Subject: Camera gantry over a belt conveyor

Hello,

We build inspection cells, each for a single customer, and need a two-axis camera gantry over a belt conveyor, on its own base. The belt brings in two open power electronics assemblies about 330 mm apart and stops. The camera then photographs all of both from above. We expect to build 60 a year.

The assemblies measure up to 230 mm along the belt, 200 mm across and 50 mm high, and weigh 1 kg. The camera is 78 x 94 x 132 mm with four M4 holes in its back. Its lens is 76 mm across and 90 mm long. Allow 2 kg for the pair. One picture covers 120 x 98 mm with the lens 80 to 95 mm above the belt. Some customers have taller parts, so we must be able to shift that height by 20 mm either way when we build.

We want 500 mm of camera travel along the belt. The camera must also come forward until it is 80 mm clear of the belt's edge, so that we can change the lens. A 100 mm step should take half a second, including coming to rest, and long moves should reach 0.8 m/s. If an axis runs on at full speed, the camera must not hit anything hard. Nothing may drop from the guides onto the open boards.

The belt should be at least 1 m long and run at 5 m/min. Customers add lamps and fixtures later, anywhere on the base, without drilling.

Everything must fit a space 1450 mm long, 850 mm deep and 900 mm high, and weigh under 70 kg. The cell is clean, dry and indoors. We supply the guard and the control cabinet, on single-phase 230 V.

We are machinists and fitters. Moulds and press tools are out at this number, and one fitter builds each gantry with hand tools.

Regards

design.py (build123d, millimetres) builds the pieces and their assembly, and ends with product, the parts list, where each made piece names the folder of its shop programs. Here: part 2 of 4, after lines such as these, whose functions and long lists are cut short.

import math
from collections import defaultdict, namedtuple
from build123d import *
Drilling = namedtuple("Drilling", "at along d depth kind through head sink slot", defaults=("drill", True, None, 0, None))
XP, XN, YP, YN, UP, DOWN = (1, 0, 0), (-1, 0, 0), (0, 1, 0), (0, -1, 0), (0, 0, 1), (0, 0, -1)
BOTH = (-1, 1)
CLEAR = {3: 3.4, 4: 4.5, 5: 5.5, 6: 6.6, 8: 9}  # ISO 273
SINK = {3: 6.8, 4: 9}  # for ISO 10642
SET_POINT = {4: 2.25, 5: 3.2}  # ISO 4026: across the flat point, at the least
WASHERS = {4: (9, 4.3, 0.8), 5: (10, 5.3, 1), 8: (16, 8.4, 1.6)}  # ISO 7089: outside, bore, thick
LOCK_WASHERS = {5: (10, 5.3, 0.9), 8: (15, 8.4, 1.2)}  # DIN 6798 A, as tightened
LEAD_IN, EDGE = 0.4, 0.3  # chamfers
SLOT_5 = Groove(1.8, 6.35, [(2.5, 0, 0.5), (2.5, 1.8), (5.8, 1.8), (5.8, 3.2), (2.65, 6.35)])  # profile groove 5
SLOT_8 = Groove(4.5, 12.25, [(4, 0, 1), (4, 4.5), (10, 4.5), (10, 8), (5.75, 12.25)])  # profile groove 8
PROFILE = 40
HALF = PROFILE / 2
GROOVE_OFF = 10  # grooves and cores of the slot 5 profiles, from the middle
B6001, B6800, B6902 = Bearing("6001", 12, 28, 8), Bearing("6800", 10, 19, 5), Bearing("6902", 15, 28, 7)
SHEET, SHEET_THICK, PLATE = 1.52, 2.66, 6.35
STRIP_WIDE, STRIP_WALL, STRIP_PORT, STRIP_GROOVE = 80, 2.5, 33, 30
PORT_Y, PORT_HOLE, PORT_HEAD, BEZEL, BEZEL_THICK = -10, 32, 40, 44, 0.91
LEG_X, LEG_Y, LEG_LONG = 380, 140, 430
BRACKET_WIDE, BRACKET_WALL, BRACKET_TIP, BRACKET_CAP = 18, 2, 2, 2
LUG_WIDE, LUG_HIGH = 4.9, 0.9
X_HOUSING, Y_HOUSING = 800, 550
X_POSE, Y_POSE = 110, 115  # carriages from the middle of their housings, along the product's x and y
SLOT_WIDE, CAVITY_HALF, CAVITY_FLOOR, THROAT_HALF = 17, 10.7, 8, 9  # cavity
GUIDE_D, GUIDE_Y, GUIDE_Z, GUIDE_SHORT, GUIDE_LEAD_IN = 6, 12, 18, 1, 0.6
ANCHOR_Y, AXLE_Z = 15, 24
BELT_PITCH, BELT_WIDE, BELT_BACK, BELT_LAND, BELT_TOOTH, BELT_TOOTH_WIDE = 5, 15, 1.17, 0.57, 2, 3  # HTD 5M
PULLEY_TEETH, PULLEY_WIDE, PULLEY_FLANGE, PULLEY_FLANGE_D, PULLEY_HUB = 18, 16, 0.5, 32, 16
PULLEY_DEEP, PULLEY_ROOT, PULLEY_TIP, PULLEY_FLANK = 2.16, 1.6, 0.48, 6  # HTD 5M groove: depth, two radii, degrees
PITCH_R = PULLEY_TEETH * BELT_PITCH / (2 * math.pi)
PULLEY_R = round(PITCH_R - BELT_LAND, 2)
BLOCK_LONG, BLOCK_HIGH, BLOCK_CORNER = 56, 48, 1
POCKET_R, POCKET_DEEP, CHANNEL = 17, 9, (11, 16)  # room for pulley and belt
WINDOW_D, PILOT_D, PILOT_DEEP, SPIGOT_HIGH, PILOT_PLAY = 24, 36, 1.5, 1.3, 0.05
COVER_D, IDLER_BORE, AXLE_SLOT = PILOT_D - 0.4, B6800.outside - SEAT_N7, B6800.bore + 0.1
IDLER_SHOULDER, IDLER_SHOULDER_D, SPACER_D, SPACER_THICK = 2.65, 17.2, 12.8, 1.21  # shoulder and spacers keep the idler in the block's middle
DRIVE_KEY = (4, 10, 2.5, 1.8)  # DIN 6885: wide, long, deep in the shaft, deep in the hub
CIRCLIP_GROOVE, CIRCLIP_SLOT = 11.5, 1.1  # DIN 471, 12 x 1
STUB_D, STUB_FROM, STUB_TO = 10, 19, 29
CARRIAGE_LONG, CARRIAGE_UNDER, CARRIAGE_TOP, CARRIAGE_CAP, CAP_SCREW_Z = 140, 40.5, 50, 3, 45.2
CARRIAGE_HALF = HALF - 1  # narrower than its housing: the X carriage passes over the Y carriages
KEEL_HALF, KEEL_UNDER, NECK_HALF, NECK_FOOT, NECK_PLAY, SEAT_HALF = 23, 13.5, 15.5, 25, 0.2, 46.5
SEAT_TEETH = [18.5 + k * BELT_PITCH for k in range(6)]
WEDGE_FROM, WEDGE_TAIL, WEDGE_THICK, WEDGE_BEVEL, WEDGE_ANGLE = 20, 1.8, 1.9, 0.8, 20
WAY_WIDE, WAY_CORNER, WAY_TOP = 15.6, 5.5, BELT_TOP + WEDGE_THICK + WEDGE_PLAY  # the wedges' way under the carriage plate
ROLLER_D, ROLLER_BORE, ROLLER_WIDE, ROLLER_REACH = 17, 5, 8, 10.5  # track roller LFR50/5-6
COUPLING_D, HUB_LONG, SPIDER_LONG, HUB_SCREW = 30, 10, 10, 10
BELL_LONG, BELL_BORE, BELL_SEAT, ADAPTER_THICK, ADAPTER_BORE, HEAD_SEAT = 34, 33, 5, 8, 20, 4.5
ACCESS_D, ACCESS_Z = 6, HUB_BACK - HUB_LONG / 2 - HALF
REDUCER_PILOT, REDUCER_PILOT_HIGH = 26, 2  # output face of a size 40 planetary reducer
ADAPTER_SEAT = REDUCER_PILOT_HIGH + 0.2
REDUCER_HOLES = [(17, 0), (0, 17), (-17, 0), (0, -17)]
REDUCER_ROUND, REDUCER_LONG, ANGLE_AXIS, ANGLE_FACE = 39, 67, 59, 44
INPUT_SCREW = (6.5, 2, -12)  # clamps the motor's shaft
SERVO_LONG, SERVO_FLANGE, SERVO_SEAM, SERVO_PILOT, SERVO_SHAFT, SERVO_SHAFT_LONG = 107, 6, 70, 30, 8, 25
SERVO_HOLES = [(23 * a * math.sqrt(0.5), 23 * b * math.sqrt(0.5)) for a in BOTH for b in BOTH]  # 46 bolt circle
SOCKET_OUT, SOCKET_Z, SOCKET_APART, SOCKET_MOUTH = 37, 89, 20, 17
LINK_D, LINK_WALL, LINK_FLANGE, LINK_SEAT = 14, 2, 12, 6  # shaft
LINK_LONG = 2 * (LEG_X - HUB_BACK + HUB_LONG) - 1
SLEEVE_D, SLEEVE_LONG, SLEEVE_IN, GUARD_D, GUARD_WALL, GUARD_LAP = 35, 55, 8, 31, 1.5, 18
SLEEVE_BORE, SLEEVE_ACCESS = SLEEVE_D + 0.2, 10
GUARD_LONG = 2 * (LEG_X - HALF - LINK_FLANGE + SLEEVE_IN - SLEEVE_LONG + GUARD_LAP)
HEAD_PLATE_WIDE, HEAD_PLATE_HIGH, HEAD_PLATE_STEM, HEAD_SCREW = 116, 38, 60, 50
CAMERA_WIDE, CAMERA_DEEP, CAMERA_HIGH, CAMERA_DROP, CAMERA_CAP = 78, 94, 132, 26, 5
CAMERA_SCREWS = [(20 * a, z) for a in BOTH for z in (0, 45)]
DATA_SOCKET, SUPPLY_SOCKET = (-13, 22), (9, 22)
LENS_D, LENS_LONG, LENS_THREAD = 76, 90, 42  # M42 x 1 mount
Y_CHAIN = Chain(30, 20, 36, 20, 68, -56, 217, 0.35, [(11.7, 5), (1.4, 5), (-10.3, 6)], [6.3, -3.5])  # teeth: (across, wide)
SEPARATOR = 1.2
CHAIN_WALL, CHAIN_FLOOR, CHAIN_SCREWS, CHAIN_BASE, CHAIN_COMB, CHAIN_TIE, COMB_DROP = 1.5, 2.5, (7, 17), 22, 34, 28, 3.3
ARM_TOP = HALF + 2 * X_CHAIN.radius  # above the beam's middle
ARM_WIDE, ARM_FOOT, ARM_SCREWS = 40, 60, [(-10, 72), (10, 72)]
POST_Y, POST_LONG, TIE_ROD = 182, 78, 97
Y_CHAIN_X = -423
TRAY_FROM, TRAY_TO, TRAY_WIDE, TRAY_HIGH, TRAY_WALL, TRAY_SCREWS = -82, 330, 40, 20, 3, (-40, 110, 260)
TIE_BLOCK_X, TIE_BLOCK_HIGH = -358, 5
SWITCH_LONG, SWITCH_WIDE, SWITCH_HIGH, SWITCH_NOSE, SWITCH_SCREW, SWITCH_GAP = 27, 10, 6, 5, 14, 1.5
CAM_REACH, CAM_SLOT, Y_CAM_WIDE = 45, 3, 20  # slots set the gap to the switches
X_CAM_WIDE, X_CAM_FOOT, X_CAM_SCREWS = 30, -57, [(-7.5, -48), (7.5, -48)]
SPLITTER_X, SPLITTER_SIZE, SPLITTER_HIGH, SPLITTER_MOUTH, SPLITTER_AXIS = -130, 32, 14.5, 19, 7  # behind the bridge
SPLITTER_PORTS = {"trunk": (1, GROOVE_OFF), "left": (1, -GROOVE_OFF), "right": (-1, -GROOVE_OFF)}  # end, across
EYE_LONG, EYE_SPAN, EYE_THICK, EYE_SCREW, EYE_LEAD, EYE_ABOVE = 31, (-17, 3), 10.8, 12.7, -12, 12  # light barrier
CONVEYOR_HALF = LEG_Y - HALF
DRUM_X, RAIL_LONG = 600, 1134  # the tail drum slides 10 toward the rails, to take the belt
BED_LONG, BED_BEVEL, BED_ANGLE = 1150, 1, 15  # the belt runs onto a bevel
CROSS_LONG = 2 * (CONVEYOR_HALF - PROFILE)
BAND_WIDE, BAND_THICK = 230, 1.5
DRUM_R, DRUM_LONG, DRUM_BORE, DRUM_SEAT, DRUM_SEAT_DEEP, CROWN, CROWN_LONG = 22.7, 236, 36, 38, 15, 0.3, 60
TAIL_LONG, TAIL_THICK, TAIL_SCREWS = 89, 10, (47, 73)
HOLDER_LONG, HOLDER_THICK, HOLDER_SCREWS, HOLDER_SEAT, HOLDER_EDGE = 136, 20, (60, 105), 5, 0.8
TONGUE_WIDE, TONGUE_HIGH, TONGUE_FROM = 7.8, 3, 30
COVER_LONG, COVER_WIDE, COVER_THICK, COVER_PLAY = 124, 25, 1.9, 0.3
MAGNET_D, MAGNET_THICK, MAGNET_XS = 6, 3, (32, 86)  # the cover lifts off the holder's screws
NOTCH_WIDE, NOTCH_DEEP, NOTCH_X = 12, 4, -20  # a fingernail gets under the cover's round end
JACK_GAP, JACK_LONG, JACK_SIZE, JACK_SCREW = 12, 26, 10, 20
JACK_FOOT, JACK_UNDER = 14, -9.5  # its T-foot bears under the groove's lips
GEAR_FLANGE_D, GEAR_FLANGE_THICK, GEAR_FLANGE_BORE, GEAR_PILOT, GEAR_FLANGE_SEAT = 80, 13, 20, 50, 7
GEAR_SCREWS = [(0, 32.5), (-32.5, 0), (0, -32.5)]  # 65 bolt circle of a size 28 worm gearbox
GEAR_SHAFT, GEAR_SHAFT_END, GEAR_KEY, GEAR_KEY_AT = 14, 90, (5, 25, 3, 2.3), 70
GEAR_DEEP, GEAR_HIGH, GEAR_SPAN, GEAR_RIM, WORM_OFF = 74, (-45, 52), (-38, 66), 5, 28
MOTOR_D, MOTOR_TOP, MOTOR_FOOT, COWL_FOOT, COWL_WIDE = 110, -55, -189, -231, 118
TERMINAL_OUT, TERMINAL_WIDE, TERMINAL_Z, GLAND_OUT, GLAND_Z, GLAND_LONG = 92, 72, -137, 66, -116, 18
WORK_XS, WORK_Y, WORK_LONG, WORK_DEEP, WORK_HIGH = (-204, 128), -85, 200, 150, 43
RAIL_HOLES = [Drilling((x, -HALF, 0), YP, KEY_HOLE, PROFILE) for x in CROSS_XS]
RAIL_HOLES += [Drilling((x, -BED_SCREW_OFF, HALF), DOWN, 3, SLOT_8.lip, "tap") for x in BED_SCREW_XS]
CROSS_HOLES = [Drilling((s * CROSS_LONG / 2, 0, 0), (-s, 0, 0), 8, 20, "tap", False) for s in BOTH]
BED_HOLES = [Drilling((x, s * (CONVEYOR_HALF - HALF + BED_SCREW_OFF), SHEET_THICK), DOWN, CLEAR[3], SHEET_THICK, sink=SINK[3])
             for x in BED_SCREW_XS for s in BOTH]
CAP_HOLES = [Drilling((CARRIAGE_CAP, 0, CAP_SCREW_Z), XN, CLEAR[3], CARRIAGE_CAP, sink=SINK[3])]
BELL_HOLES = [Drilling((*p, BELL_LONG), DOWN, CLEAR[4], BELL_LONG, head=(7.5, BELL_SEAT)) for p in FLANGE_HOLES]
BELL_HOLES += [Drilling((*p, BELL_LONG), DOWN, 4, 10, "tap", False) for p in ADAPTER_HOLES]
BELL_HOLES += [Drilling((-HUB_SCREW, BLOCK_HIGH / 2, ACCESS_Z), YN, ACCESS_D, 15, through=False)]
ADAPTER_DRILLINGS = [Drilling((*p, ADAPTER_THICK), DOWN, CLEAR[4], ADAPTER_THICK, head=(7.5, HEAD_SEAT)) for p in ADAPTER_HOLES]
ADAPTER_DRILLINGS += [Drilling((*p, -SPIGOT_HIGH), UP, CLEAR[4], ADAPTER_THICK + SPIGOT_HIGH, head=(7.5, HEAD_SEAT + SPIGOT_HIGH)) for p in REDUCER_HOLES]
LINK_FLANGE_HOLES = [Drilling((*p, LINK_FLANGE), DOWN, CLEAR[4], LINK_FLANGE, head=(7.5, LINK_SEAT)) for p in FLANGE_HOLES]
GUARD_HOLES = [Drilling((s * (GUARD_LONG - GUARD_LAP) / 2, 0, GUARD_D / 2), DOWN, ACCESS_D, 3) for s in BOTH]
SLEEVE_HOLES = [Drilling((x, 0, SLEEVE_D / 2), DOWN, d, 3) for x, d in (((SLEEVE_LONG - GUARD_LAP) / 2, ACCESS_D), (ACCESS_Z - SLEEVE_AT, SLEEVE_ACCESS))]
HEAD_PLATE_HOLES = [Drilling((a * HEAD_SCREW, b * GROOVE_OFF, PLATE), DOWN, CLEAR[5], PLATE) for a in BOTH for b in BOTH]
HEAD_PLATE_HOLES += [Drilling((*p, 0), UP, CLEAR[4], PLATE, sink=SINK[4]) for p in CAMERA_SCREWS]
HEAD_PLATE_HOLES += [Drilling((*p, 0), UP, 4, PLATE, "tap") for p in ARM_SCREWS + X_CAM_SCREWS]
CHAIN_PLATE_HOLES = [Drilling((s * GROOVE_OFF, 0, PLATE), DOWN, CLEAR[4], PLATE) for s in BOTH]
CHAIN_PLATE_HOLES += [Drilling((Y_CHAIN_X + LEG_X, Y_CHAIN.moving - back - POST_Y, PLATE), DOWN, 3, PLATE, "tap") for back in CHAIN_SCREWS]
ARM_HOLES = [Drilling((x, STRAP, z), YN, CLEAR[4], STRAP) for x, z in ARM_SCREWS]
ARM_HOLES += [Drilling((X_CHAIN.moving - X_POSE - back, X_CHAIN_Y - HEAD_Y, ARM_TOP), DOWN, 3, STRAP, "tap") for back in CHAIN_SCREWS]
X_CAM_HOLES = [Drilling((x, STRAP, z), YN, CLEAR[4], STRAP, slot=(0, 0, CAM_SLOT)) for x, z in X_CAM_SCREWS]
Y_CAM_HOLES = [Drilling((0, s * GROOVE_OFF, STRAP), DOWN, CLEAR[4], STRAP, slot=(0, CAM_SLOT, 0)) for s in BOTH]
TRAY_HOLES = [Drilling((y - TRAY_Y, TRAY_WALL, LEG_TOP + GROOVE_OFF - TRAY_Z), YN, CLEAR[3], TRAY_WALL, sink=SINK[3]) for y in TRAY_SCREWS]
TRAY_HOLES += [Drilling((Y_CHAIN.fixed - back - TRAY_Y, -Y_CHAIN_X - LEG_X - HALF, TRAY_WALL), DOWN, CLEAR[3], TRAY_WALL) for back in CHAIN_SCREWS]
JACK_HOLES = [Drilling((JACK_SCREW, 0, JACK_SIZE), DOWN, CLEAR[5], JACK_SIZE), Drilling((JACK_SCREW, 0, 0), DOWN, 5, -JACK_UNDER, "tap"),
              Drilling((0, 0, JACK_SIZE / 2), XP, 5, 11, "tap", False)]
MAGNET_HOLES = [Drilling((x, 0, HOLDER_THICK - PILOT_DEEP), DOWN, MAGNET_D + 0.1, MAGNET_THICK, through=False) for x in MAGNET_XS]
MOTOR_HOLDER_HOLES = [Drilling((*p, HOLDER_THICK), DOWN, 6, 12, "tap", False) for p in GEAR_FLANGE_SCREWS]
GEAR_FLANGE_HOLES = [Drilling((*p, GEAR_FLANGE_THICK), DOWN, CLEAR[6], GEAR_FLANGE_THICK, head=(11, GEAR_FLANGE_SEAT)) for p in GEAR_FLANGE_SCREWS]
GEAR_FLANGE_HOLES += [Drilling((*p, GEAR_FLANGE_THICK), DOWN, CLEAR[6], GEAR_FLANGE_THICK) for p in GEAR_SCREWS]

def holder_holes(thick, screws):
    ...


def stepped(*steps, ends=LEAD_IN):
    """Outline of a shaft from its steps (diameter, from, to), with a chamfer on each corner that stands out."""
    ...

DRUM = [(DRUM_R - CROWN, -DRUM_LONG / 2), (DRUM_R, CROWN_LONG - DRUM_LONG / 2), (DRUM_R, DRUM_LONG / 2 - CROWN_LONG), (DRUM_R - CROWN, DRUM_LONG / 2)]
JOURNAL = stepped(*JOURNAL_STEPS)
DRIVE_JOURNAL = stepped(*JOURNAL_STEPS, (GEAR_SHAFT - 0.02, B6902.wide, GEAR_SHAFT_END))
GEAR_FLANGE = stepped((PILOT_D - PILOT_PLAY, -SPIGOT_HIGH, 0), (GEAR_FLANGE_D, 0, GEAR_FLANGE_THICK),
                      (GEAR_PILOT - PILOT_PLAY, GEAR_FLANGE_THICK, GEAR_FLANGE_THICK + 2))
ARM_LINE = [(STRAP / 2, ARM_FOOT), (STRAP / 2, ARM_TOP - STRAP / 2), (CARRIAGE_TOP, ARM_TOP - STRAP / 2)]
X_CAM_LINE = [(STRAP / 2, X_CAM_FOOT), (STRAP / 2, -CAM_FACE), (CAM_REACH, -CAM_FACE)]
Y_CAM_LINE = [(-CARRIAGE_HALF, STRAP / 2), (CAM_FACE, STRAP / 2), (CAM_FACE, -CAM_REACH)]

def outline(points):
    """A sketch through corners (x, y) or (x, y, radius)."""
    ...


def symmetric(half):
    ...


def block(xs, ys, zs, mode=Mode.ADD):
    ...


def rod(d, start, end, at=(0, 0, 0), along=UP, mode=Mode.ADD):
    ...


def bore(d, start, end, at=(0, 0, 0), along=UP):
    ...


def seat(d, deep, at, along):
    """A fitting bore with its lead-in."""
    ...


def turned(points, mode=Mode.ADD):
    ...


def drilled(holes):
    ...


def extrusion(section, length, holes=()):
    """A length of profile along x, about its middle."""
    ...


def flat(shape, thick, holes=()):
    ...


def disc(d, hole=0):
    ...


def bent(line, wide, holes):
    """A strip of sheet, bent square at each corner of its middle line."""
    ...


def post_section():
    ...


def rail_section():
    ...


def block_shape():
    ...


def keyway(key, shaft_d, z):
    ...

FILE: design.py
def make_carriage_cap():
    """Closes the plate's end (x = 0); two pegs enter the grooves, and a recess shuts the wedge's tail in."""
    half = [(SLOT_WIDE / 2, CARRIAGE_UNDER), (CARRIAGE_HALF, CARRIAGE_UNDER + 0.7, 0.5), (CARRIAGE_HALF, CARRIAGE_TOP - 0.2, 1)]
    with BuildPart() as cap:
        extrude(Plane.YZ * outline(symmetric(half)), amount=CARRIAGE_CAP, dir=XP)
        with Locations(*[(-1, s * GROOVE_OFF, CARRIAGE_TOP - 2) for s in BOTH]):
            Box(2, 4.6, 3)
        block((0, WEDGE_TAIL + 0.2), (-WAY_WIDE / 2, WAY_WIDE / 2), (CARRIAGE_UNDER, WAY_TOP - 0.2), Mode.SUBTRACT)
        drilled(CAP_HOLES)
    return cap.part


# ================================================================ drive mounts and link shaft
def flange_body(thick):
    """A plate of the end blocks' outline, with the spigot that centres it."""
    with BuildPart() as body:
        extrude(block_shape(), amount=thick)
        chamfer(body.faces().filter_by(Axis.Z).edges(), EDGE)
        rod(PILOT_D - PILOT_PLAY, -SPIGOT_HIGH, 0)
        chamfer(body.faces().sort_by(Axis.Z)[0].edges(), EDGE)
    return body.part


def make_coupling_housing():
    with BuildPart() as bell:
        add(flange_body(BELL_LONG))
        bore(BELL_BORE, -SPIGOT_HIGH, BELL_LONG)
        seat(PILOT_D, PILOT_DEEP, (0, 0, BELL_LONG), DOWN)
        drilled(BELL_HOLES)
    return bell.part


def make_adapter_plate():
    with BuildPart() as plate:
        add(flange_body(ADAPTER_THICK))
        bore(ADAPTER_BORE, -SPIGOT_HIGH, ADAPTER_THICK)
        seat(REDUCER_PILOT, ADAPTER_SEAT, (0, 0, ADAPTER_THICK), DOWN)
        drilled(ADAPTER_DRILLINGS)
    return plate.part


def make_link_flange():
    with BuildPart() as flange:
        add(flange_body(LINK_FLANGE))
        bore(BELL_BORE, -SPIGOT_HIGH, LINK_FLANGE)
        seat(SLEEVE_BORE, SLEEVE_IN, (0, 0, LINK_FLANGE), DOWN)
        drilled(LINK_FLANGE_HOLES)
    return flange.part


def make_link_shaft():
    return extrusion(disc(LINK_D, LINK_D - 2 * LINK_WALL), LINK_LONG)


def make_coupling_sleeve():
    """Its larger hole reaches the link hub's clamp screw. Unscrewed with its flange, it slides back over the guard, and the link shaft lifts out."""
    return extrusion(disc(SLEEVE_D, SLEEVE_D - 2 * GUARD_WALL), SLEEVE_LONG, SLEEVE_HOLES)


def make_shaft_guard():
    return extrusion(disc(GUARD_D, GUARD_D - 2 * GUARD_WALL), GUARD_LONG, GUARD_HOLES)


# ================================================================ head, chain supports and switch cams
def camera_plate_shape():
    w, h, stem = HEAD_PLATE_WIDE / 2, HEAD_PLATE_HIGH / 2, HEAD_PLATE_STEM / 2
    return outline(symmetric([(X_CAM_WIDE / 2, X_CAM_FOOT, 3), (X_CAM_WIDE / 2, -h, 3), (w, -h, 3), (w, h, 3), (stem, h, 3), (stem, ARM_TOP - 8, 3)]))


def make_camera_plate():
    return flat(camera_plate_shape(), PLATE, HEAD_PLATE_HOLES)


def make_chain_arm():
    """Carries the X chain's moving end."""
    return bent(ARM_LINE, ARM_WIDE, ARM_HOLES)


def make_x_switch_cam():
    return bent(X_CAM_LINE, X_CAM_WIDE, X_CAM_HOLES)


def make_y_switch_cam():
    return bent(Y_CAM_LINE, Y_CAM_WIDE, Y_CAM_HOLES)


def make_chain_tray():
    angle = [(0, 0), (TRAY_WIDE, 0), (TRAY_WIDE, TRAY_WALL), (TRAY_WALL, TRAY_WALL), (TRAY_WALL, TRAY_HIGH), (0, TRAY_HIGH)]
    return extrusion(outline(angle), TRAY_TO - TRAY_FROM, TRAY_HOLES)


def make_chain_post():
    return extrusion(post_section(), POST_LONG)


def chain_plate_shape():
    left, rear = Y_CHAIN_X + LEG_X - Y_CHAIN.wide / 2 - 2, Y_CHAIN.moving - POST_Y
    return outline([(HALF, -GROOVE_OFF, 2), (HALF, rear, 2), (left, rear, 2), (left, rear - CHAIN_BASE - 1, 2),
                    (-HALF, rear - CHAIN_BASE - 1, 2), (-HALF, -GROOVE_OFF, 2)])


def make_chain_plate():
    return flat(chain_plate_shape(), PLATE, CHAIN_PLATE_HOLES)


# ================================================================ conveyor
def make_conveyor_rail():
    return extrusion(rail_section(), RAIL_LONG, RAIL_HOLES)


def make_cross_member():
    return extrusion(rail_section(), CROSS_LONG, CROSS_HOLES)


def bed_shape():
    with BuildSketch() as shape:
        RectangleRounded(BED_LONG, 2 * CONVEYOR_HALF - 1, 2)
    return shape.sketch


def make_slider_bed():
    end, run = BED_LONG / 2, BED_BEVEL / math.tan(math.radians(BED_ANGLE))
    with BuildPart() as bed:
        add(flat(bed_shape(), SHEET_THICK, BED_HOLES))
        for s in BOTH:
            bevel = outline([(s * end, SHEET_THICK - BED_BEVEL), (s * end, SHEET_THICK), (s * (end - run), SHEET_THICK)])
            extrude(Plane.XZ * bevel, amount=CONVEYOR_HALF, both=True, mode=Mode.SUBTRACT)
    return bed.part


def make_tail_drum():
    with BuildPart() as drum:
        turned(DRUM)  # crowned, so that the belt tracks
        bore(DRUM_BORE, -DRUM_LONG / 2, DRUM_LONG / 2)
        for s in BOTH:
            seat(DRUM_SEAT, DRUM_SEAT_DEEP, (0, 0, s * DRUM_LONG / 2), (0, 0, -s))
    return drum.part


def make_drive_drum():
    return make_tail_drum()  # its middle is knurled


def make_drum_journal():
    with BuildPart() as journal:
        turned(JOURNAL)
    return journal.part


def make_drive_journal():
    with BuildPart() as journal:
        turned(DRIVE_JOURNAL)
        keyway(GEAR_KEY, GEAR_SHAFT, GEAR_KEY_AT)
    return journal.part


def holder_shape(long):
    with BuildSketch() as shape:
        Circle(HALF)
        add(outline([(0, -HALF), (long, -HALF, 2), (long, HALF, 2), (0, HALF)]))
    return shape.sketch


def cover_shape(play=0):
    with BuildSketch() as shape:
        Circle(PILOT_D / 2 - play)
        with Locations((COVER_LONG / 2, 0)):
            SlotOverall(COVER_LONG - 2 * play, COVER_WIDE - 2 * play)
    return shape.sketch


def tongue_spans(long, screws):
    """The tongues that guide a holder in the rail's groove, on both sides of its screws."""
    return [(TONGUE_FROM, screws[0] - 7), (screws[1] + 7, long)]


def holder(long, thick, screws, recess, holes=()):
    """A drum holder about the drum's axis: z = 0 lies on the rail, x points along it."""
    with BuildPart() as piece:
        extrude(holder_shape(long), amount=thick)
        chamfer(piece.faces().sort_by(Axis.Z)[-1].edges(), HOLDER_EDGE)
        for span in tongue_spans(long, screws):
            block(span, (-TONGUE_WIDE / 2, TONGUE_WIDE / 2), (-TONGUE_HIGH, 0))
        seat(B6902.outside, B6902.wide, (0, 0, 0), UP)
        bore(WINDOW_D, 0, thick)
        extrude(Plane.XY.offset(thick - PILOT_DEEP) * recess, amount=PILOT_DEEP, mode=Mode.SUBTRACT)
        drilled([*holder_holes(thick, screws), *holes])
    return piece.part


def make_tail_holder():
    return holder(TAIL_LONG, TAIL_THICK, TAIL_SCREWS, disc(PILOT_D))


def make_drive_holder():
    with BuildPart() as piece:
        add(holder(HOLDER_LONG, HOLDER_THICK, HOLDER_SCREWS, cover_shape(), MAGNET_HOLES))
        bore(NOTCH_WIDE, 0, NOTCH_DEEP, (NOTCH_X, 0, HOLDER_THICK), DOWN)
    return piece.part


def make_motor_holder():
    return holder(HOLDER_LONG, HOLDER_THICK, HOLDER_SCREWS, disc(PILOT_D), MOTOR_HOLDER_HOLES)


def make_holder_cover():
    return flat(cover_shape(COVER_PLAY), COVER_THICK)


def make_tension_block():
    """Slides in the rail's groove 8; a set screw on the groove's floor jams its foot under the lips."""
    foot, stem = JACK_FOOT / 2, TONGUE_WIDE / 2
    with BuildPart() as jack:
        extrude(Plane.YZ * outline(symmetric([(foot, JACK_UNDER), (foot, -SLOT_8.lip), (stem, -SLOT_8.lip), (stem, JACK_SIZE)])), amount=JACK_LONG, dir=XP)
        drilled(JACK_HOLES)
    return jack.part


def make_gear_flange():
    with BuildPart() as flange:
        turned(GEAR_FLANGE)
        bore(GEAR_FLANGE_BORE, GEAR_FLANGE[0][1], GEAR_FLANGE[-1][1])
        drilled(GEAR_FLANGE_HOLES)
    return flange.part


# ================================================================ bought: standard parts
CAP_HEAD = {3: (5.5, 2.5), 4: (7, 3), 6: (10, 5), 8: (13, 6)}  # ISO 4762: head across, key
BUTTON_HEAD = {3: (5.7, 1.65, 2), 4: (7.6, 2.2, 2.5), 5: (9.5, 2.75, 3), 6: (10.5, 3.3, 4), 8: (14, 4.4, 5)}  # ISO 7380: across, high, key
SUNK_HEAD = {3: (6.72, 2), 4: (8.96, 2.5)}  # ISO 10642: across, key
LOCK_NUT = {3: (5.5, 2.4, 4), 4: (7, 3.2, 5)}  # ISO 10511: across, hexagon, high
SlotNut = namedtuple("SlotNut", "long wide thick edge neck rib end ball out")
SLOT_NUT = {5: SlotNut(11.5, 8, 3.7, 2.4, 4.8, 0.8, 4, 2, 0.8), 8: SlotNut(22, 13.5, 6.4, 4, 7.8, 1.2, 8, 3.5, 1.3)}


def hexagon(across, z0, z1, mode=Mode.SUBTRACT):
    with BuildSketch(Plane.XY.offset(z0)) as shape:
        RegularPolygon(across / 2, 6, major_radius=False)
    extrude(shape.sketch, amount=z1 - z0, mode=mode)


def tip(d, long):
    return [(0.38 * d, -long), (d / 2, 0.12 * d - long)]


def make_cap_screw(d, long):
    head, key = CAP_HEAD[d]
    with BuildPart() as screw:
        turned([*tip(d, long), (d / 2, 0), (head / 2, 0), (head / 2, 0.9 * d), (0.45 * head, d)])
        hexagon(key, 0.45 * d, d)
    return screw.part


def make_button_screw(d, long):
    head, high, key = BUTTON_HEAD[d]
    with BuildPart() as screw:
        turned([*tip(d, long), (d / 2, 0), (head / 2, 0), (head / 2, 0.2 * high), (0.42 * head, 0.65 * high), (0.62 * key, high)])
        hexagon(key, 0.4 * high, high)
    return screw.part


def make_sunk_screw(d, long):
    head, key = SUNK_HEAD[d]
    with BuildPart() as screw:
        turned([*tip(d, long), (d / 2, (d - head) / 2), (head / 2, 0)])
        hexagon(key, -0.44 * d, 0)
    return screw.part


def make_set_screw(d, long):
    with BuildPart() as screw:
        turned([(SET_POINT[d] / 2, -long), (d / 2, (d - SET_POINT[d]) / 2 - long), (d / 2, 0)])
        hexagon(d / 2, -3, 0)
    return screw.part


def make_hexagon_bolt(d, long):
    with BuildPart() as bolt:
        turned([*tip(d, long), (d / 2, 0)])
        hexagon(1.6 * d, 0, 0.7 * d, Mode.ADD)
    return bolt.part


def make_lock_nut(d):
    across, steel, high = LOCK_NUT[d]
    with BuildPart() as nut:
        hexagon(across, 0, steel, Mode.ADD)
        turned([(0.47 * across, steel), (0.47 * across, high - 0.5), (0.4 * across, high)])
        bore(d, 0, high)
    return nut.part


def make_washer(d):
    outside, hole, thick = WASHERS[d]
    return flat(disc(outside, hole), thick)


def make_magnet():
    return flat(disc(MAGNET_D), MAGNET_THICK)


def make_tie_rod():
    with BuildPart() as tie_rod:
        turned(stepped((4, 0, TIE_ROD)))
    return tie_rod.part


def make_dowel():
    with BuildPart() as dowel:
        turned(stepped((3, 0, 10), ends=0.3))
    return dowel.part


def make_slot_nut(slot, thread):
    n = SLOT_NUT[slot]
    half = [(n.wide / 2 - n.thick + n.edge, -n.thick), (n.wide / 2, -n.edge), (n.wide / 2, 0), (n.neck / 2, 0), (n.neck / 2, n.rib)]
    with BuildPart() as nut:
        extrude(Plane.YZ.offset(-n.end) * outline(symmetric(half)), amount=n.long, dir=XP)
        with Locations((n.long - n.end - n.ball / 2 - 0.6, 0, n.ball / 2 - n.thick - n.out)):
            Sphere(n.ball / 2)
        bore(thread, -n.thick, n.rib)
    return nut.part


def make_inner_ring(bearing):
    return flat(disc(bearing.bore + 0.32 * (bearing.outside - bearing.bore), bearing.bore), bearing.wide)


def make_outer_ring(bearing):
    with BuildPart() as ring:
        turned(stepped((bearing.outside, 0, bearing.wide), ends=0.3))
        bore(bearing.bore + 0.32 * (bearing.outside - bearing.bore) + 0.1, 0, bearing.wide)
    return ring.part


def make_key(key):
    with BuildPart() as piece:
        with BuildSketch():
            SlotOverall(key[1], key[0])
        extrude(amount=key[0])
    return piece.part


def make_circlip():
    inner, lug, gap = CIRCLIP_GROOVE / 2, 3.3, 3.3
    with BuildPart() as ring:
        with BuildSketch():
            with Locations((0, 0.36)):
                Circle(inner + 1.44)
            with Locations((0, -0.6 * inner)):
                Rectangle(10.1, inner + lug, align=(Align.CENTER, Align.MAX))
            Circle(inner + lug, mode=Mode.INTERSECT)
            Circle(inner, mode=Mode.SUBTRACT)
            Rectangle(gap, inner + 2 * lug, align=(Align.CENTER, Align.MAX), mode=Mode.SUBTRACT)
            with Locations((-3.35, -6.5), (3.35, -6.5)):
                Circle(0.85, mode=Mode.SUBTRACT)
        extrude(amount=1)
    return ring.part


def make_track_roller():
    with BuildPart() as tyre:
        turned(stepped((ROLLER_D, 0.5, ROLLER_WIDE - 0.5), ends=0.2))
        bore(8.1, 0, ROLLER_WIDE)
        with Locations((0, 0, ROLLER_WIDE / 2)):
            Torus(ROLLER_REACH, GUIDE_D / 2 - 0.01, mode=Mode.SUBTRACT)
    return tyre.part


def make_track_roller_hub():
    return flat(disc(8, ROLLER_BORE), ROLLER_WIDE)


def slope(bracket):
    """The plane of an angle bracket's open side: x runs along it, z points out."""
    middle = (bracket.size + BRACKET_TIP) / 2
    return Plane((middle, 0, middle), x_dir=(1, 0, -1), z_dir=(1, 0, 1))


def make_bracket(bracket):
    size, floor, hole, thread, lugs = bracket
    inside = BRACKET_WIDE / 2 - BRACKET_WALL
    with BuildPart() as piece:
        extrude(Plane.XZ * outline([(1, 0), (size, 0), (size, BRACKET_TIP), (BRACKET_TIP, size), (0, size), (0, 1)]), amount=BRACKET_WIDE / 2, both=True)
        block((floor, size), (-inside, inside), (floor, size), Mode.SUBTRACT)
        for span in lugs:
            block(span, (-LUG_WIDE / 2, LUG_WIDE / 2), (-LUG_HIGH, 0))
            block((-LUG_HIGH, 0), (-LUG_WIDE / 2, LUG_WIDE / 2), span)
        drilled([Drilling((hole, 0, 0), UP, CLEAR[thread], floor), Drilling((0, 0, hole), XP, CLEAR[thread], floor)])
        with Locations(slope(bracket).offset(-7)):
            Box(4.4, 2 * inside + 1.2, 2.4, mode=Mode.SUBTRACT)  # notches for the cap's barbs
    return piece.part


def make_bracket_cap(bracket):
    inside = BRACKET_WIDE / 2 - BRACKET_WALL
    arm = [(inside - 1, 0), (inside, 0), (inside, -5.85), (inside + 0.4, -5.85), (inside - 0.3, -8), (inside - 1, -8)]
    with BuildPart() as cap:
        with Locations(slope(bracket).offset(BRACKET_CAP / 2)):
            Box((bracket.size - BRACKET_TIP) * math.sqrt(2), BRACKET_WIDE, BRACKET_CAP)
        for s in BOTH:
            extrude(slope(bracket).location * (Plane.YZ * outline([(s * y, z) for y, z in arm])), amount=2, both=True)
    return cap.part


def make_lock_washer(d):
    outside, hole, thick = LOCK_WASHERS[d]
    with BuildPart() as washer:
        with BuildSketch():
            add(disc(outside, hole))
            with PolarLocations(outside / 2, d + 6):
                Rectangle(outside / 4, 0.6, mode=Mode.SUBTRACT)
        extrude(amount=thick)
    return washer.part


def make_port_grommet():
    wall, r = STRIP_WALL + BEZEL_THICK, PORT_HOLE / 2
    with BuildPart() as grommet:
        turned([(r - 1, -wall - 3), (r + 0.8, -wall), (r, -wall), (r, 0), (PORT_HEAD / 2, 0), (PORT_HEAD / 2, 0.8), (PORT_HEAD / 2 - 1.5, 1.8)])
        bore(PORT_HOLE - 5, -wall - 3, 0)
    return grommet.part


def make_access_plug():
    shank, barb = ACCESS_D / 2 - 0.1, ACCESS_D / 2 + 0.2
    with BuildPart() as plug:
        turned([(shank - 0.3, -5), (barb, -2.6), (shank, -2.6), (barb, -0.6), (shank, -0.6), (shank, 0), (5.5, 0), (5.5, 0.5), (5.2, 0.8)])
    return plug.part


def make_sleeve_plug():
    r = SLEEVE_ACCESS / 2
    with BuildPart() as plug:
        turned([(r - 0.3, -2), (r + 0.2, -1), (r - 0.1, -1), (r - 0.1, 0), (r + 2, 0), (r + 2, 0.5), (r + 1.7, 0.8)])
    return plug.part


def make_tie_block():
    """Snaps into a groove 5 that runs along x; the tie passes under its bridge."""
    lip = SLOT_5.lip
    with BuildPart() as piece:
        block((-10, 10), (-6, 6), (0, TIE_BLOCK_HIGH))
        chamfer(piece.faces().sort_by(Axis.Z)[-1].edges(), 1)
        block((-3, 3), (-6, 6), (1.2, TIE_BLOCK_HIGH - 1.8), Mode.SUBTRACT)
        for s in BOTH:
            barb = [(1.5, 0), (2.5, 0), (2.5, -lip), (2.85, -lip), (2.2, -lip - 2), (1.5, -lip - 2)]
            extrude(Plane.YZ * outline([(s * y, z) for y, z in barb]), amount=8, both=True)
    return piece.part


# ================================================================ bought: pulleys, belts and chains
def flanged_pulley():
    root, flank = PULLEY_R - PULLEY_DEEP, math.radians(PULLEY_FLANK)
    floor = PULLEY_ROOT * math.tan(math.pi / 4 - flank / 2) + 0.02
    mouth = floor + 2 * PULLEY_DEEP * math.tan(flank)
    gap = outline([(0, -floor, PULLEY_ROOT), (2 * PULLEY_DEEP, -mouth), (2 * PULLEY_DEEP, mouth), (0, floor, PULLEY_ROOT)])
    with BuildPart() as pulley:
        with BuildSketch() as teeth:
            Circle(PULLEY_R)
            with PolarLocations(root, PULLEY_TEETH):
                add(gap, mode=Mode.SUBTRACT)
            fillet([v for v in teeth.vertices() if math.hypot(v.X, v.Y) > PULLEY_R - 0.01], PULLEY_TIP)
        extrude(amount=PULLEY_WIDE / 2, both=True)
        for s in BOTH:
            rod(PULLEY_FLANGE_D, s * PULLEY_WIDE / 2, s * (PULLEY_WIDE / 2 + PULLEY_FLANGE))
    return pulley.part


def make_drive_pulley():
    wide, _, _, deep = DRIVE_KEY
    with BuildPart() as pulley:
        add(flanged_pulley())
        rod(PULLEY_HUB, -POCKET_DEEP, POCKET_DEEP)
        for s in BOTH:
            seat(B6001.bore, POCKET_DEEP, (0, 0, s * POCKET_DEEP), (0, 0, -s))
        block((0, B6001.bore / 2 + deep), (-wide / 2, wide / 2), (-POCKET_DEEP, POCKET_DEEP), Mode.SUBTRACT)
    return pulley.part


def make_idler_pulley():
    face = PULLEY_WIDE / 2 + PULLEY_FLANGE
    with BuildPart() as pulley:
        add(flanged_pulley())
        bore(IDLER_SHOULDER_D, -face, face)
        for s in BOTH:
            seat(IDLER_BORE, face - IDLER_SHOULDER, (0, 0, s * face), (0, 0, -s))
    return pulley.part


def timing_belt(length, carriage):
    """An open belt round both pulleys of a housing of that length, with its ends at the carriage."""
    end = (length + BLOCK_LONG) / 2
    turn = math.pi * PITCH_R

    def at(s, out):
        """The point s along the pitch line from the carriage's middle, and so far outside it."""
        laps, s = divmod(s + carriage + end, 2 * end + turn)
        angle = max(s - 2 * end, 0) / PITCH_R
        sign = -1 if laps % 2 else 1
        return sign * (min(s, 2 * end) - end + (PITCH_R + out) * math.sin(angle)), sign * (PITCH_R + out) * math.cos(angle)

    count = round((4 * end + 2 * turn - 2 * SEAT_TEETH[0]) / BELT_PITCH) + 1
    teeth = [SEAT_TEETH[0] + k * BELT_PITCH for k in range(count)]
    first, last, flank = NECK_HALF, teeth[-1] + SEAT_TEETH[0] - NECK_HALF, BELT_TOOTH_WIDE / 2
    wraps = [end - carriage, 3 * end - carriage + turn]
    edges = [Edge.make_three_point_arc(at(s - flank, -BELT_LAND), at(s, -BELT_LAND - BELT_TOOTH), at(s + flank, -BELT_LAND)) for s in teeth]
    edges += [Edge.make_line(at(a, -BELT_LAND), at(b, -BELT_LAND))
              for a, b in zip([first] + [s + flank for s in teeth], [s - flank for s in teeth] + [last])]
    edges += [Edge.make_line(at(s, -BELT_LAND), at(s, BELT_BACK)) for s in (first, last)]
    edges += [Edge.make_line(at(a, BELT_BACK), at(b, BELT_BACK)) for a, b in zip([first] + [s + turn for s in wraps], wraps + [last])]
    edges += [Edge.make_three_point_arc(*[at(s + turn * k / 2, BELT_BACK) for k in range(3)]) for s in wraps]
    with BuildPart() as belt:
        extrude(Plane.XZ.offset(BELT_WIDE / 2) * Pos(0, AXLE_Z) * Face(Wire.combine(edges)[0]), amount=BELT_WIDE, dir=YP)
    return belt.part

def make_x_belt():
    return timing_belt(X_HOUSING, -X_POSE)


def make_y_belt():
    return timing_belt(Y_HOUSING, Y_POSE)


def make_conveyor_belt():
    with BuildPart() as belt:
        with BuildSketch(Plane.XZ.offset(-BAND_WIDE / 2)):
            SlotCenterToCenter(2 * DRUM_X, 2 * (DRUM_R + BAND_THICK))
            SlotCenterToCenter(2 * DRUM_X, 2 * DRUM_R, mode=Mode.SUBTRACT)
        extrude(amount=BAND_WIDE)
    return belt.part


def chain_pivots(chain):
    """From the fixed pivot: along x to the bend, up round it and back."""
    turn = math.pi * chain.radius
    lower = (chain.links * chain.pitch - turn + chain.moving - chain.fixed) / 2
    pivots = []
    for s in range(0, (chain.links + 1) * chain.pitch, chain.pitch):
        angle = min(max(s - lower, 0), turn) / chain.radius
        pivots.append(Vector(min(s, lower) + chain.radius * math.sin(angle) - max(s - lower - turn, 0), chain.radius * (1 - math.cos(angle))))
    return pivots


def make_chain(chain):
    pivots, h, inside = chain_pivots(chain), chain.high / 2, chain.wide / 2 - CHAIN_WALL
    wedge = h * math.tan(chain.pitch / chain.radius / 2)
    links = [(Location((a + b) / 2, math.degrees(math.atan2((b - a).Y, (b - a).X))), (b - a).length / 2 - 0.4) for a, b in zip(pivots, pivots[1:])]
    with BuildSketch() as cheek:
        add([place * outline(symmetric([(half, -h), (half, 0), (half - wedge, h)])) for place, half in links])
        with Locations(*pivots):
            Circle(0.6 * h)
    with BuildSketch() as bars:
        with Locations(*[place * Pos(0, s * (h - CHAIN_WALL / 2)) for place, _ in links for s in BOTH]):
            Rectangle(chain.bar * chain.pitch, CHAIN_WALL)
    with BuildSketch() as separators:
        with Locations(*[place for place, _ in links[::2]]):
            Rectangle(chain.bar * chain.pitch, chain.high)
    with BuildSketch() as pins:
        with Locations(*pivots):
            Circle(0.4 * h)
    with BuildPart() as piece:
        extrude(Plane.XZ.offset(inside) * bars.sketch, amount=2 * inside, dir=YP)
        for y in chain.separators:
            extrude(Plane.XZ.offset(SEPARATOR / 2 - y) * separators.sketch, amount=SEPARATOR, dir=YP)
        for s in BOTH:
            extrude(Plane.XZ.offset(-s * inside) * cheek.sketch, amount=CHAIN_WALL, dir=(0, s, 0))
            extrude(Plane.XZ.offset(-s * chain.wide / 2) * pins.sketch, amount=0.7, dir=(0, s, 0))
    return piece.part


def make_chain_end(chain):
    """End bracket about the chain's last pivot, with a comb for the cable ties."""
    h, w = chain.high / 2, chain.wide / 2
    with BuildPart() as end:
        block((-CHAIN_BASE, -1), (-w, w), (-h, CHAIN_FLOOR - h))
        for s in BOTH:
            cheek = outline([(-CHAIN_BASE, -h), (0.75 * h, -h, 3), (0.75 * h, h, 3), (-4, h), (-CHAIN_BASE, -COMB_DROP)])
            extrude(Plane.XZ.offset(-s * w) * cheek, amount=CHAIN_WALL, dir=(0, s, 0))
        bore(0.8 * h + 0.1, -2 * w, 2 * w, along=YP)
        for y, wide in chain.teeth:
            block((-CHAIN_COMB, 1 - CHAIN_BASE), (y - wide / 2, y + wide / 2), (-COMB_DROP - 2, -COMB_DROP))
            block((-CHAIN_BASE - 1, 1 - CHAIN_BASE), (y - wide / 2, y + wide / 2), (-h, -COMB_DROP))
            block((-CHAIN_COMB, 2 - CHAIN_COMB), (y - wide / 2, y + wide / 2), (-h, -COMB_DROP))
        drilled([Drilling((-x, 0, -h), UP, CLEAR[3], CHAIN_FLOOR) for x in CHAIN_SCREWS])
    return end.part


# ================================================================ bought: couplings, reducers and motors
def sectors(angles, inner):
    with BuildSketch() as shape:
        for angle in angles:
            Polygon((0, 0), *[Vector(COUPLING_D, 0).rotate(Axis.Z, angle + s * 15) for s in BOTH], align=None)
        Circle(COUPLING_D / 2, mode=Mode.INTERSECT)
        Circle(inner, mode=Mode.SUBTRACT)
    return shape.sketch


def make_coupling_hub(shaft):
    with BuildPart() as hub:
        rod(COUPLING_D, 0, HUB_LONG)
        extrude(Plane.XY.offset(HUB_LONG) * sectors((60, 180, 300), 8.5), amount=SPIDER_LONG - 1)
        seat(shaft, HUB_LONG, (0, 0, 0), UP)
        block((0, COUPLING_D), (-0.6, 0.6), (0, HUB_LONG), Mode.SUBTRACT)
        for d, start, end in ((6, 5, 15), (CLEAR[3], 0, 5), (3, -15, 0)):  # the clamp screw crosses the slit
            bore(d, start, end, (HUB_SCREW, 0, HUB_LONG / 2), YP)
    return hub.part


def make_coupling_star():
    with BuildPart() as star:
        extrude(sectors(range(30, 360, 60), 7.5), amount=SPIDER_LONG)
        extrude(disc(16.4, 10.6), amount=SPIDER_LONG)
    return star.part


def square(z0, z1, plane=Plane.XY):
    extrude(plane.offset(z0) * outline(symmetric([(HALF, -HALF, 3), (HALF, HALF, 3)])), amount=z1 - z0, dir=plane.z_dir)


def motor_face(angled):
    """Where a reducer takes its motor."""
    return Plane((0, -ANGLE_FACE, ANGLE_AXIS), x_dir=UP, z_dir=YN) if angled else Plane((0, 0, REDUCER_LONG), x_dir=YN, z_dir=UP)


def reducer_holes(angled):
    face = motor_face(angled)
    return [Drilling((*p, 0), UP, 4, 8) for p in REDUCER_HOLES] + [Drilling(face.from_local_coords(p), -face.z_dir, 4, 8) for p in SERVO_HOLES]


def make_reducer_case(angled):
    face = motor_face(angled)
    with BuildPart() as case:
        turned(stepped((REDUCER_PILOT - 0.02, -REDUCER_PILOT_HIGH, 0), (PROFILE - 0.2, 0, REDUCER_ROUND + 1), ends=0.3))
        square(-ANGLE_FACE - HALF if angled else REDUCER_ROUND - REDUCER_LONG, 0, face)
        bore(12.1, -REDUCER_PILOT_HIGH, 45)
        bore(33, 14.9, 33.1)  # ring gear
        if angled:
            bore(32, 42, ANGLE_AXIS + 12)  # bevel stage
        filler = Plane((-HALF, 13, ANGLE_AXIS - 13), z_dir=XP) if angled else Plane((0, HALF, REDUCER_ROUND - 4), z_dir=YN)
        extrude(filler * disc(6, 5), amount=1.2, dir=filler.z_dir, mode=Mode.SUBTRACT)  # screw plug of the grease filling
        bore(2.5, 0, 1.2, filler.origin, filler.z_dir)
        bore(22, -36 if angled else -24.1, 0, face.origin, face.z_dir)
        bore(SERVO_PILOT, -3, 0, face.origin, face.z_dir)
        bore(ACCESS_D, 0, HALF, face.from_local_coords(INPUT_SCREW), face.y_dir)  # to the clamp screw
        drilled(reducer_holes(angled))
    return case.part


def make_reducer_output(angled):
    with BuildPart() as output:
        turned(stepped((STUB_D - 0.02, -26, -3), (12, -3, 15), (28, 15, 21)))
        with Locations((0, 0, 27)), PolarLocations(10.2, 3):
            Cylinder(6, 12)  # planets
        if angled:
            turned([(4, 21), (4, 43), (11, 43), (11, 47.5), (7, 51.5)])
    return output.part


def make_reducer_input(angled):
    """About the motor's face: the clamp hub, with the sun or the bevel pinion."""
    nose = [(7, -36.5), (11 - 0.2, -32.7), (11 - 0.2, -28), (9, -28)] if angled else [(4, -45), (4, -33), (6, -33), (6, -24), (9, -24)]
    with BuildPart() as shaft:
        turned([*nose, (9, -5)])
        seat(SERVO_SHAFT, SERVO_SHAFT_LONG - 4, (0, 0, -5), DOWN)
        block((0, 10), (-0.5, 0.5), (-18, 0), Mode.SUBTRACT)
        for d, start, end in ((5.7, 0, 8), (CLEAR[3], -2, 0), (3, -12, -2)):
            bore(d, start, end, INPUT_SCREW, YP)
    return shaft.part


def make_servo_stator():
    with BuildPart() as stator:
        square(0, SERVO_LONG)
        for x, y in SERVO_HOLES:  # flutes for the flange screws
            with BuildSketch(Plane.XY.offset(SERVO_FLANGE)):
                with Locations((1.25 * x, 1.25 * y)):
                    RectangleRounded(16, 16, 3.9)
            extrude(amount=SERVO_LONG, mode=Mode.SUBTRACT)
            bore(CLEAR[4], 0, SERVO_FLANGE, (x, y, 0))
        with BuildSketch(Plane.XY.offset(SERVO_SEAM - 0.6)):  # seam of the encoder cap
            Rectangle(PROFILE + 2, PROFILE + 2)
            Rectangle(PROFILE - 0.8, PROFILE - 0.8, mode=Mode.SUBTRACT)
        extrude(amount=0.6, mode=Mode.SUBTRACT)
        boss = [(HALF - 1, SERVO_SEAM), (HALF + 2, SERVO_SEAM), (SOCKET_OUT - 9, SERVO_SEAM + 4), (SOCKET_OUT - 9, SERVO_LONG, 3), (HALF - 1, SERVO_LONG)]
        extrude(Plane.XZ * outline(boss), amount=12, both=True)
        rod(SERVO_PILOT - 0.02, -2.5, 0)
        bore(SERVO_SHAFT + 0.1, -2.5, 80)
        bore(22, 9.9, 60.1)
        bore(26, 78, 98)  # encoder
    return stator.part


def make_servo_rotor():
    with BuildPart() as rotor:
        turned(stepped((SERVO_SHAFT, -SERVO_SHAFT_LONG, 10), (21, 10, 60), (SERVO_SHAFT, 60, 86), (22, 86, 88)))
    return rotor.part


def make_servo_sockets():
    """The swivel with the power and the feedback socket, which point along -z."""
    with BuildPart() as swivel:
        block((-9, 9), (-19, 19), (-8, 12))
        fillet(swivel.edges().filter_by(Axis.X), 5)
        for s in BOTH:
            rod(15, -SOCKET_MOUTH, 0, (0, s * SOCKET_APART / 2, 0))
    return swivel.part


GEARBOX_HOLES = [Drilling((*p, 0), UP, 6, 14) for p in GEAR_SCREWS]
WORM_AXIS = Plane((WORM_OFF, 0, GEAR_DEEP / 2), x_dir=XN, z_dir=YP)  # in the gearbox, whose z is the drum's axis and y up


def make_worm_gearbox():
    with BuildPart() as case:
        block(GEAR_SPAN, GEAR_HIGH, (3, GEAR_DEEP - 3))
        fillet(case.edges().filter_by(Axis.Z), 9)
        chamfer(case.faces().filter_by(Axis.Z).edges(), 2)
        with BuildSketch(Plane.XY.offset(3), Plane.XY.offset(GEAR_DEEP - 6)):  # sunk fields between rim and ribs
            with Locations((sum(GEAR_SPAN) / 2, sum(GEAR_HIGH) / 2)):
                RectangleRounded(*[b - a - 2 * GEAR_RIM for a, b in (GEAR_SPAN, GEAR_HIGH)], 4)
            with PolarLocations(GEAR_SPAN[1], 4):
                Rectangle(GEAR_SPAN[1], 4, mode=Mode.SUBTRACT)
        extrude(amount=3, mode=Mode.SUBTRACT)
        rod(76, 0, GEAR_DEEP)
        for x in (GEAR_SPAN[0] + 6, 42, GEAR_SPAN[1] - 6):  # bosses of the case screws
            for y in (GEAR_HIGH[0] + 5, GEAR_HIGH[1] - 5):
                rod(11, 1, GEAR_DEEP - 1, (x, y, 0))
                bore(6, 1, 4, (x, y, 0))
        rod(62, MOTOR_TOP + 6, GEAR_HIGH[0] + 1, WORM_AXIS.origin, YP)
        rod(80, MOTOR_TOP, MOTOR_TOP + 6, WORM_AXIS.origin, YP)
        seat(GEAR_PILOT, 2.5, (0, 0, 0), UP)
        bore(25.1, 0, GEAR_DEEP)
        bore(47, GEAR_DEEP / 2 - 8.1, GEAR_DEEP / 2 + 8.1)
        bore(11.1, MOTOR_TOP, 30, WORM_AXIS.origin, YP)
        drilled(GEARBOX_HOLES)
    return case.part


def make_worm_wheel():
    with BuildPart() as wheel:
        turned(stepped((25, 3, GEAR_DEEP / 2 - 8), (44, GEAR_DEEP / 2 - 8, GEAR_DEEP / 2 + 8), (25, GEAR_DEEP / 2 + 8, GEAR_DEEP)))
        seat(GEAR_SHAFT, GEAR_DEEP, (0, 0, 3), UP)
        block((0, GEAR_SHAFT / 2 + GEAR_KEY[3]), (-GEAR_KEY[0] / 2, GEAR_KEY[0] / 2), (0, GEAR_DEEP), Mode.SUBTRACT)
    return wheel.part


def make_gearmotor_stator():
    """Upright about the worm's axis, with z = 0 at the height of the drum's axis; the terminal box faces +x."""
    half = TERMINAL_WIDE / 2
    with BuildPart() as motor:
        with BuildSketch(Plane.XY.offset(MOTOR_FOOT)):
            Circle(MOTOR_D / 2 - 9)
            with PolarLocations(MOTOR_D / 2 - 6, 32):
                Rectangle(12, 2.5)
        extrude(amount=MOTOR_TOP - MOTOR_FOOT - 14)
        turned([(46, MOTOR_FOOT - 12), (46, MOTOR_TOP - 12), (40, MOTOR_TOP - 8), (40, MOTOR_TOP)])
        with Locations(*[(0, 0, MOTOR_FOOT + z) for z in (8, 32, 48)]), PolarLocations(MOTOR_D / 2 - 6, 1, 242):
            Box(10, 9, 4)  # webs between two fins
        block((40, TERMINAL_OUT - 10), (-half, half), (TERMINAL_Z - half, TERMINAL_Z + half))
        with BuildSketch(Plane.YZ.offset(TERMINAL_OUT - 10)):  # its lid
            with Locations((0, TERMINAL_Z)):
                RectangleRounded(TERMINAL_WIDE + 3, TERMINAL_WIDE + 3, 4)
        extrude(amount=10)
        rod(22, half, half + 4, (GLAND_OUT, 0, GLAND_Z), YN)  # cable gland
        rod(18, half, half + GLAND_LONG, (GLAND_OUT, 0, GLAND_Z), YN)
        rod(16, half, half + 3, (GLAND_OUT, 0, GLAND_Z - 30), YN)  # blanking plug
        bore(11.1, MOTOR_FOOT - 12, MOTOR_TOP)
        bore(46, MOTOR_FOOT + 19.9, MOTOR_TOP - 34.9)
    return motor.part


def make_gearmotor_rotor():
    with BuildPart() as rotor:  # fan, cage and worm on one shaft
        turned(stepped((70, COWL_FOOT + 12, COWL_FOOT + 24), (11, COWL_FOOT + 24, MOTOR_FOOT + 20),
                       (45, MOTOR_FOOT + 20, MOTOR_TOP - 35), (11, MOTOR_TOP - 35, 28)))
    return rotor.part


def make_gearmotor_cowl():
    def octagon(wide, z):
        a, b = wide / 2, 0.28 * wide
        return Plane.XY.offset(z) * outline(symmetric([(b, -a, 8), (a, -b, 8), (a, b, 8), (b, a, 8)]))

    with BuildPart() as cowl:
        for wall, mode in ((0, Mode.ADD), (2, Mode.SUBTRACT)):
            rows = ((COWL_WIDE - 22, COWL_FOOT + wall), (COWL_WIDE, COWL_FOOT + 20), (COWL_WIDE, MOTOR_FOOT - wall))
            loft([octagon(wide - 2 * wall, z) for wide, z in rows], ruled=True, mode=mode)
        bore(MOTOR_D - 4, MOTOR_FOOT - 2, MOTOR_FOOT)
        with Locations((0, 0, COWL_FOOT)), GridLocations(10, 34, 7, 2):
            Box(6, 30, 6, mode=Mode.SUBTRACT)  # air inlet
        with Locations((0, 0, MOTOR_FOOT)):
            with PolarLocations(MOTOR_D / 2 + 1, 4, 45):
                Box(12, 30, 6, mode=Mode.SUBTRACT)  # air outlets
            with PolarLocations(COWL_WIDE / 2, 2, 90):
                Box(2, 1.2, 28, mode=Mode.SUBTRACT)  # seams of its catches
    return cowl.part


# ================================================================ bought: camera and switches
def camera_slab(z0, z1, inset=0, mode=Mode.ADD):
    w, d = CAMERA_WIDE / 2 - inset, CAMERA_DEEP / 2 - inset
    extrude(Plane.XY.offset(z0) * outline(symmetric([(w, -d, 3), (w, d, 3)])), amount=z1 - z0, dir=UP, mode=mode)


CAMERA_MOUNTS = [Drilling((x, CAMERA_DEEP / 2, z + CAMERA_DROP), YN, 4, 7) for x, z in CAMERA_SCREWS]


def make_camera_body():
    top = CAMERA_HIGH - CAMERA_CAP
    with BuildPart() as body:
        camera_slab(0, top)
        with BuildSketch(Plane.XY.offset(CAMERA_CAP)):  # cooling flutes
            with Locations((0, -CAMERA_DEEP / 2)), GridLocations(8, 0, 8, 1):
                Rectangle(3.5, 2.4)
            with GridLocations(CAMERA_WIDE, 8, 2, 10):
                Rectangle(2.4, 3.5)
        extrude(amount=top - CAMERA_CAP, mode=Mode.SUBTRACT)
        camera_slab(CAMERA_CAP + 3, top, 3, Mode.SUBTRACT)
        block((-26, 26), (CAMERA_DEEP / 2 - 9, CAMERA_DEEP / 2), (0, top))
        bore(LENS_THREAD, 0, CAMERA_CAP + 3)
        drilled(CAMERA_MOUNTS)
    return body.part


def make_camera_lid():
    with BuildPart() as lid:
        camera_slab(CAMERA_HIGH - CAMERA_CAP, CAMERA_HIGH)
        chamfer(lid.faces().sort_by(Axis.Z)[-1].edges(), 0.8)
        with Locations((0, 0, CAMERA_HIGH - 1)), GridLocations(CAMERA_WIDE - 10, CAMERA_DEEP - 20, 2, 2):  # four sunk screws
            Cylinder(3.5, 2, mode=Mode.SUBTRACT)
            Cylinder(2.75, 1, align=(Align.CENTER, Align.CENTER, Align.MAX))
        with Locations((*DATA_SOCKET, CAMERA_HIGH)):
            Box(17, 16, 2)
        rod(12, CAMERA_HIGH, CAMERA_HIGH + 4, (*SUPPLY_SOCKET, 0))
    return lid.part


def make_camera_boards():
    inside = CAMERA_WIDE / 2 - 3
    with BuildPart() as boards:
        block((-inside, inside), (-34, 34), (44, 45.6))  # sensor board
        block((-16, 16), (-13, 13), (41, 44))
        for y in (-20, 20):  # processor and interface boards
            block((-inside, inside), (y - 0.8, y + 0.8), (45.6, CAMERA_HIGH - CAMERA_CAP))
            block((-12, 12), (y - 3, y), (70, 94))
    return boards.part


def make_lens():
    r = LENS_D / 2
    with BuildPart() as lens:
        turned([(r - 3, -LENS_LONG), (r - 2, 1 - LENS_LONG), (r - 2, -69), (r, -67), (r, -27), (r - 1, -26), (r - 1, -25), (r - 0.5, -24),
                (r - 0.5, -17), (r - 5, -15), (r - 5, -6), (r - 7, -5), (r - 7, 0), (LENS_THREAD / 2, 0), (LENS_THREAD / 2, 5)])
        with Locations((0, 0, -47)), PolarLocations(r, 48):
            Box(1.4, 1.8, 34, mode=Mode.SUBTRACT)  # grip of the focus ring
        with Locations((0, 0, -19)), PolarLocations(r - 0.5, 9, 210, 135):
            Box(0.6, 0.6, 3, mode=Mode.SUBTRACT)  # distance scale
        with Locations((0, 5 - r, -11)):
            Box(0.8, 0.6, 6, mode=Mode.SUBTRACT)  # its index
        bore(LENS_D - 14, -LENS_LONG, 12 - LENS_LONG)
        bore(34, -LENS_LONG, 5)
    return lens.part


def make_lens_glass():
    r, back = LENS_D / 2 - 7, 12 - LENS_LONG
    with BuildPart() as glass:
        with BuildSketch(Plane.XZ):
            with BuildLine():
                Polyline((0, back - 9), (0, back), (r, back), (r, back - 3))
                TangentArc((0, back - 9), (r, back - 3), tangent=(1, 0))
            make_face()
        revolve(axis=Axis.Z)
    return glass.part


def make_limit_switch():
    """About its sensing face, which looks along z; the lead leaves at +x and a rib lies in the groove."""
    with BuildPart() as switch:
        block((-SWITCH_NOSE, SWITCH_LONG - SWITCH_NOSE), (-SWITCH_WIDE / 2, SWITCH_WIDE / 2), (0, SWITCH_HIGH))
        chamfer(switch.faces().sort_by(Axis.Z)[-1].edges(), 0.5)
        block((-SWITCH_NOSE, SWITCH_NOSE), (-2.4, 2.4), (-1, 0))
        drilled([Drilling((SWITCH_SCREW, 0, SWITCH_HIGH), DOWN, CLEAR[3], SWITCH_HIGH, sink=SINK[3])])
    return switch.part


def splitter_port(name):
    end, across = SPLITTER_PORTS[name]
    return (end * SPLITTER_MOUTH, across, SPLITTER_AXIS), (end, 0, 0)


def make_sensor_splitter():
    with BuildPart() as splitter:
        with BuildSketch():
            RectangleRounded(SPLITTER_SIZE, SPLITTER_SIZE, 1.5)
        extrude(amount=SPLITTER_HIGH)
        chamfer(splitter.faces().sort_by(Axis.Z)[-1].edges(), 1)
        for name in SPLITTER_PORTS:
            rod(8, -5, 0, *splitter_port(name))
        drilled([Drilling((0, s * GROOVE_OFF, 0), UP, CLEAR[3], SPLITTER_HIGH) for s in BOTH])
    return splitter.part


def make_light_barrier():
    """Lies on z = 0 and looks along y; the lead leaves at +x."""
    with BuildPart() as eye:
        block((-EYE_LONG / 2, EYE_LONG / 2), EYE_SPAN, (0, EYE_THICK))
        fillet(eye.edges().filter_by(Axis.Z), 1)
        for s in BOTH:
            bore(7, 0, 0.5, (s * 4, EYE_SPAN[1], EYE_THICK / 2), YN)  # sender and receiver
            bore(3.2, 0, EYE_THICK, (s * EYE_SCREW, 0, 0))
    return eye.part


# ================================================================ the workpieces: open power electronics assemblies, front panel at y = 0
WORK_BOARD = (5, 6.6)
WORK_SOCKETS = [(-78, -50, 19), (-45, -31, 20), (-29, -15, 20), (-3, 11, 20), (13, 24, 17), (26, 68, 15), (70, 82, 17)]  # from, to, top


def make_workpiece_chassis():
    w = WORK_LONG / 2
    with BuildPart() as chassis:
        block((-w, w), (0, WORK_DEEP - 3), (0, WORK_HIGH))
        block((1.5 - w, w - 1.5), (2, WORK_DEEP), (WORK_BOARD[0], WORK_HIGH), Mode.SUBTRACT)
        block((-w, w), (6, WORK_DEEP), (20, WORK_HIGH), Mode.SUBTRACT)
        for x0, x1, top in WORK_SOCKETS:
            block((x0, x1), (0, 2), (WORK_BOARD[1], top), Mode.SUBTRACT)
        with BuildSketch(Plane.XZ.offset(-2)):  # windows of the status lamps
            with Locations((-9, 14)), GridLocations(5, 4, 2, 3):
                Circle(0.9)
            with Locations((50, 23)), GridLocations(4.5, 0, 8, 1):
                Circle(0.9)
        extrude(amount=2, mode=Mode.SUBTRACT)
        for s in BOTH:  # power terminals
            block((s * w, s * (w + 7)), (35, 80), (6, 18))
    return chassis.part


def make_workpiece_board():
    with BuildPart() as board:
        block((2 - WORK_LONG / 2, WORK_LONG / 2 - 2), (2, WORK_DEEP - 3), WORK_BOARD)
    return board.part


def make_workpiece_sockets():
    with BuildPart() as sockets:
        block((WORK_SOCKETS[0][0], WORK_SOCKETS[-1][1]), (14, 18), (WORK_BOARD[1], 10))
        for x0, x1, top in WORK_SOCKETS:
            block((x0, x1), (-0.5, 16), (WORK_BOARD[1], top))
            block((x0 + 1.5, x1 - 1.5), (-0.5, 9), (WORK_BOARD[1] + 1.5, top - 1.5), Mode.SUBTRACT)
        x0, x1, top = WORK_SOCKETS[0]
        with BuildSketch(Plane.XZ.offset(-9)):  # a D-sub shell between its two screw posts
            with Locations(((x0 + x1) / 2, (WORK_BOARD[1] + top) / 2)):
                Trapezoid(15, 7, 80, rotation=180)
                with GridLocations(20, 0, 2, 1):
                    RegularPolygon(2.2, 6)
        extrude(amount=13)
    return sockets.part


def make_workpiece_capacitor():
    with BuildPart() as sleeve:
        turned(stepped((32, 0, 42), ends=1))
        bore(28, 2, 42)
    return sleeve.part


def make_workpiece_can():
    return flat(disc(28), 39.8)


def make_workpiece_film_capacitor():
    return flat(outline(symmetric([(5.5, -13, 1), (5.5, 13, 1)])), 24)


def make_workpiece_relay():
    return flat(outline(symmetric([(7.5, -15, 1), (7.5, 15, 1)])), 34)


def make_workpiece_choke():
    with BuildPart() as choke:
        block((-9, 9), (-12, 12), (0, 4))
        with Locations(Plane((0, 0, 18), z_dir=XP)):
            Torus(10, 6.5)
    return choke.part
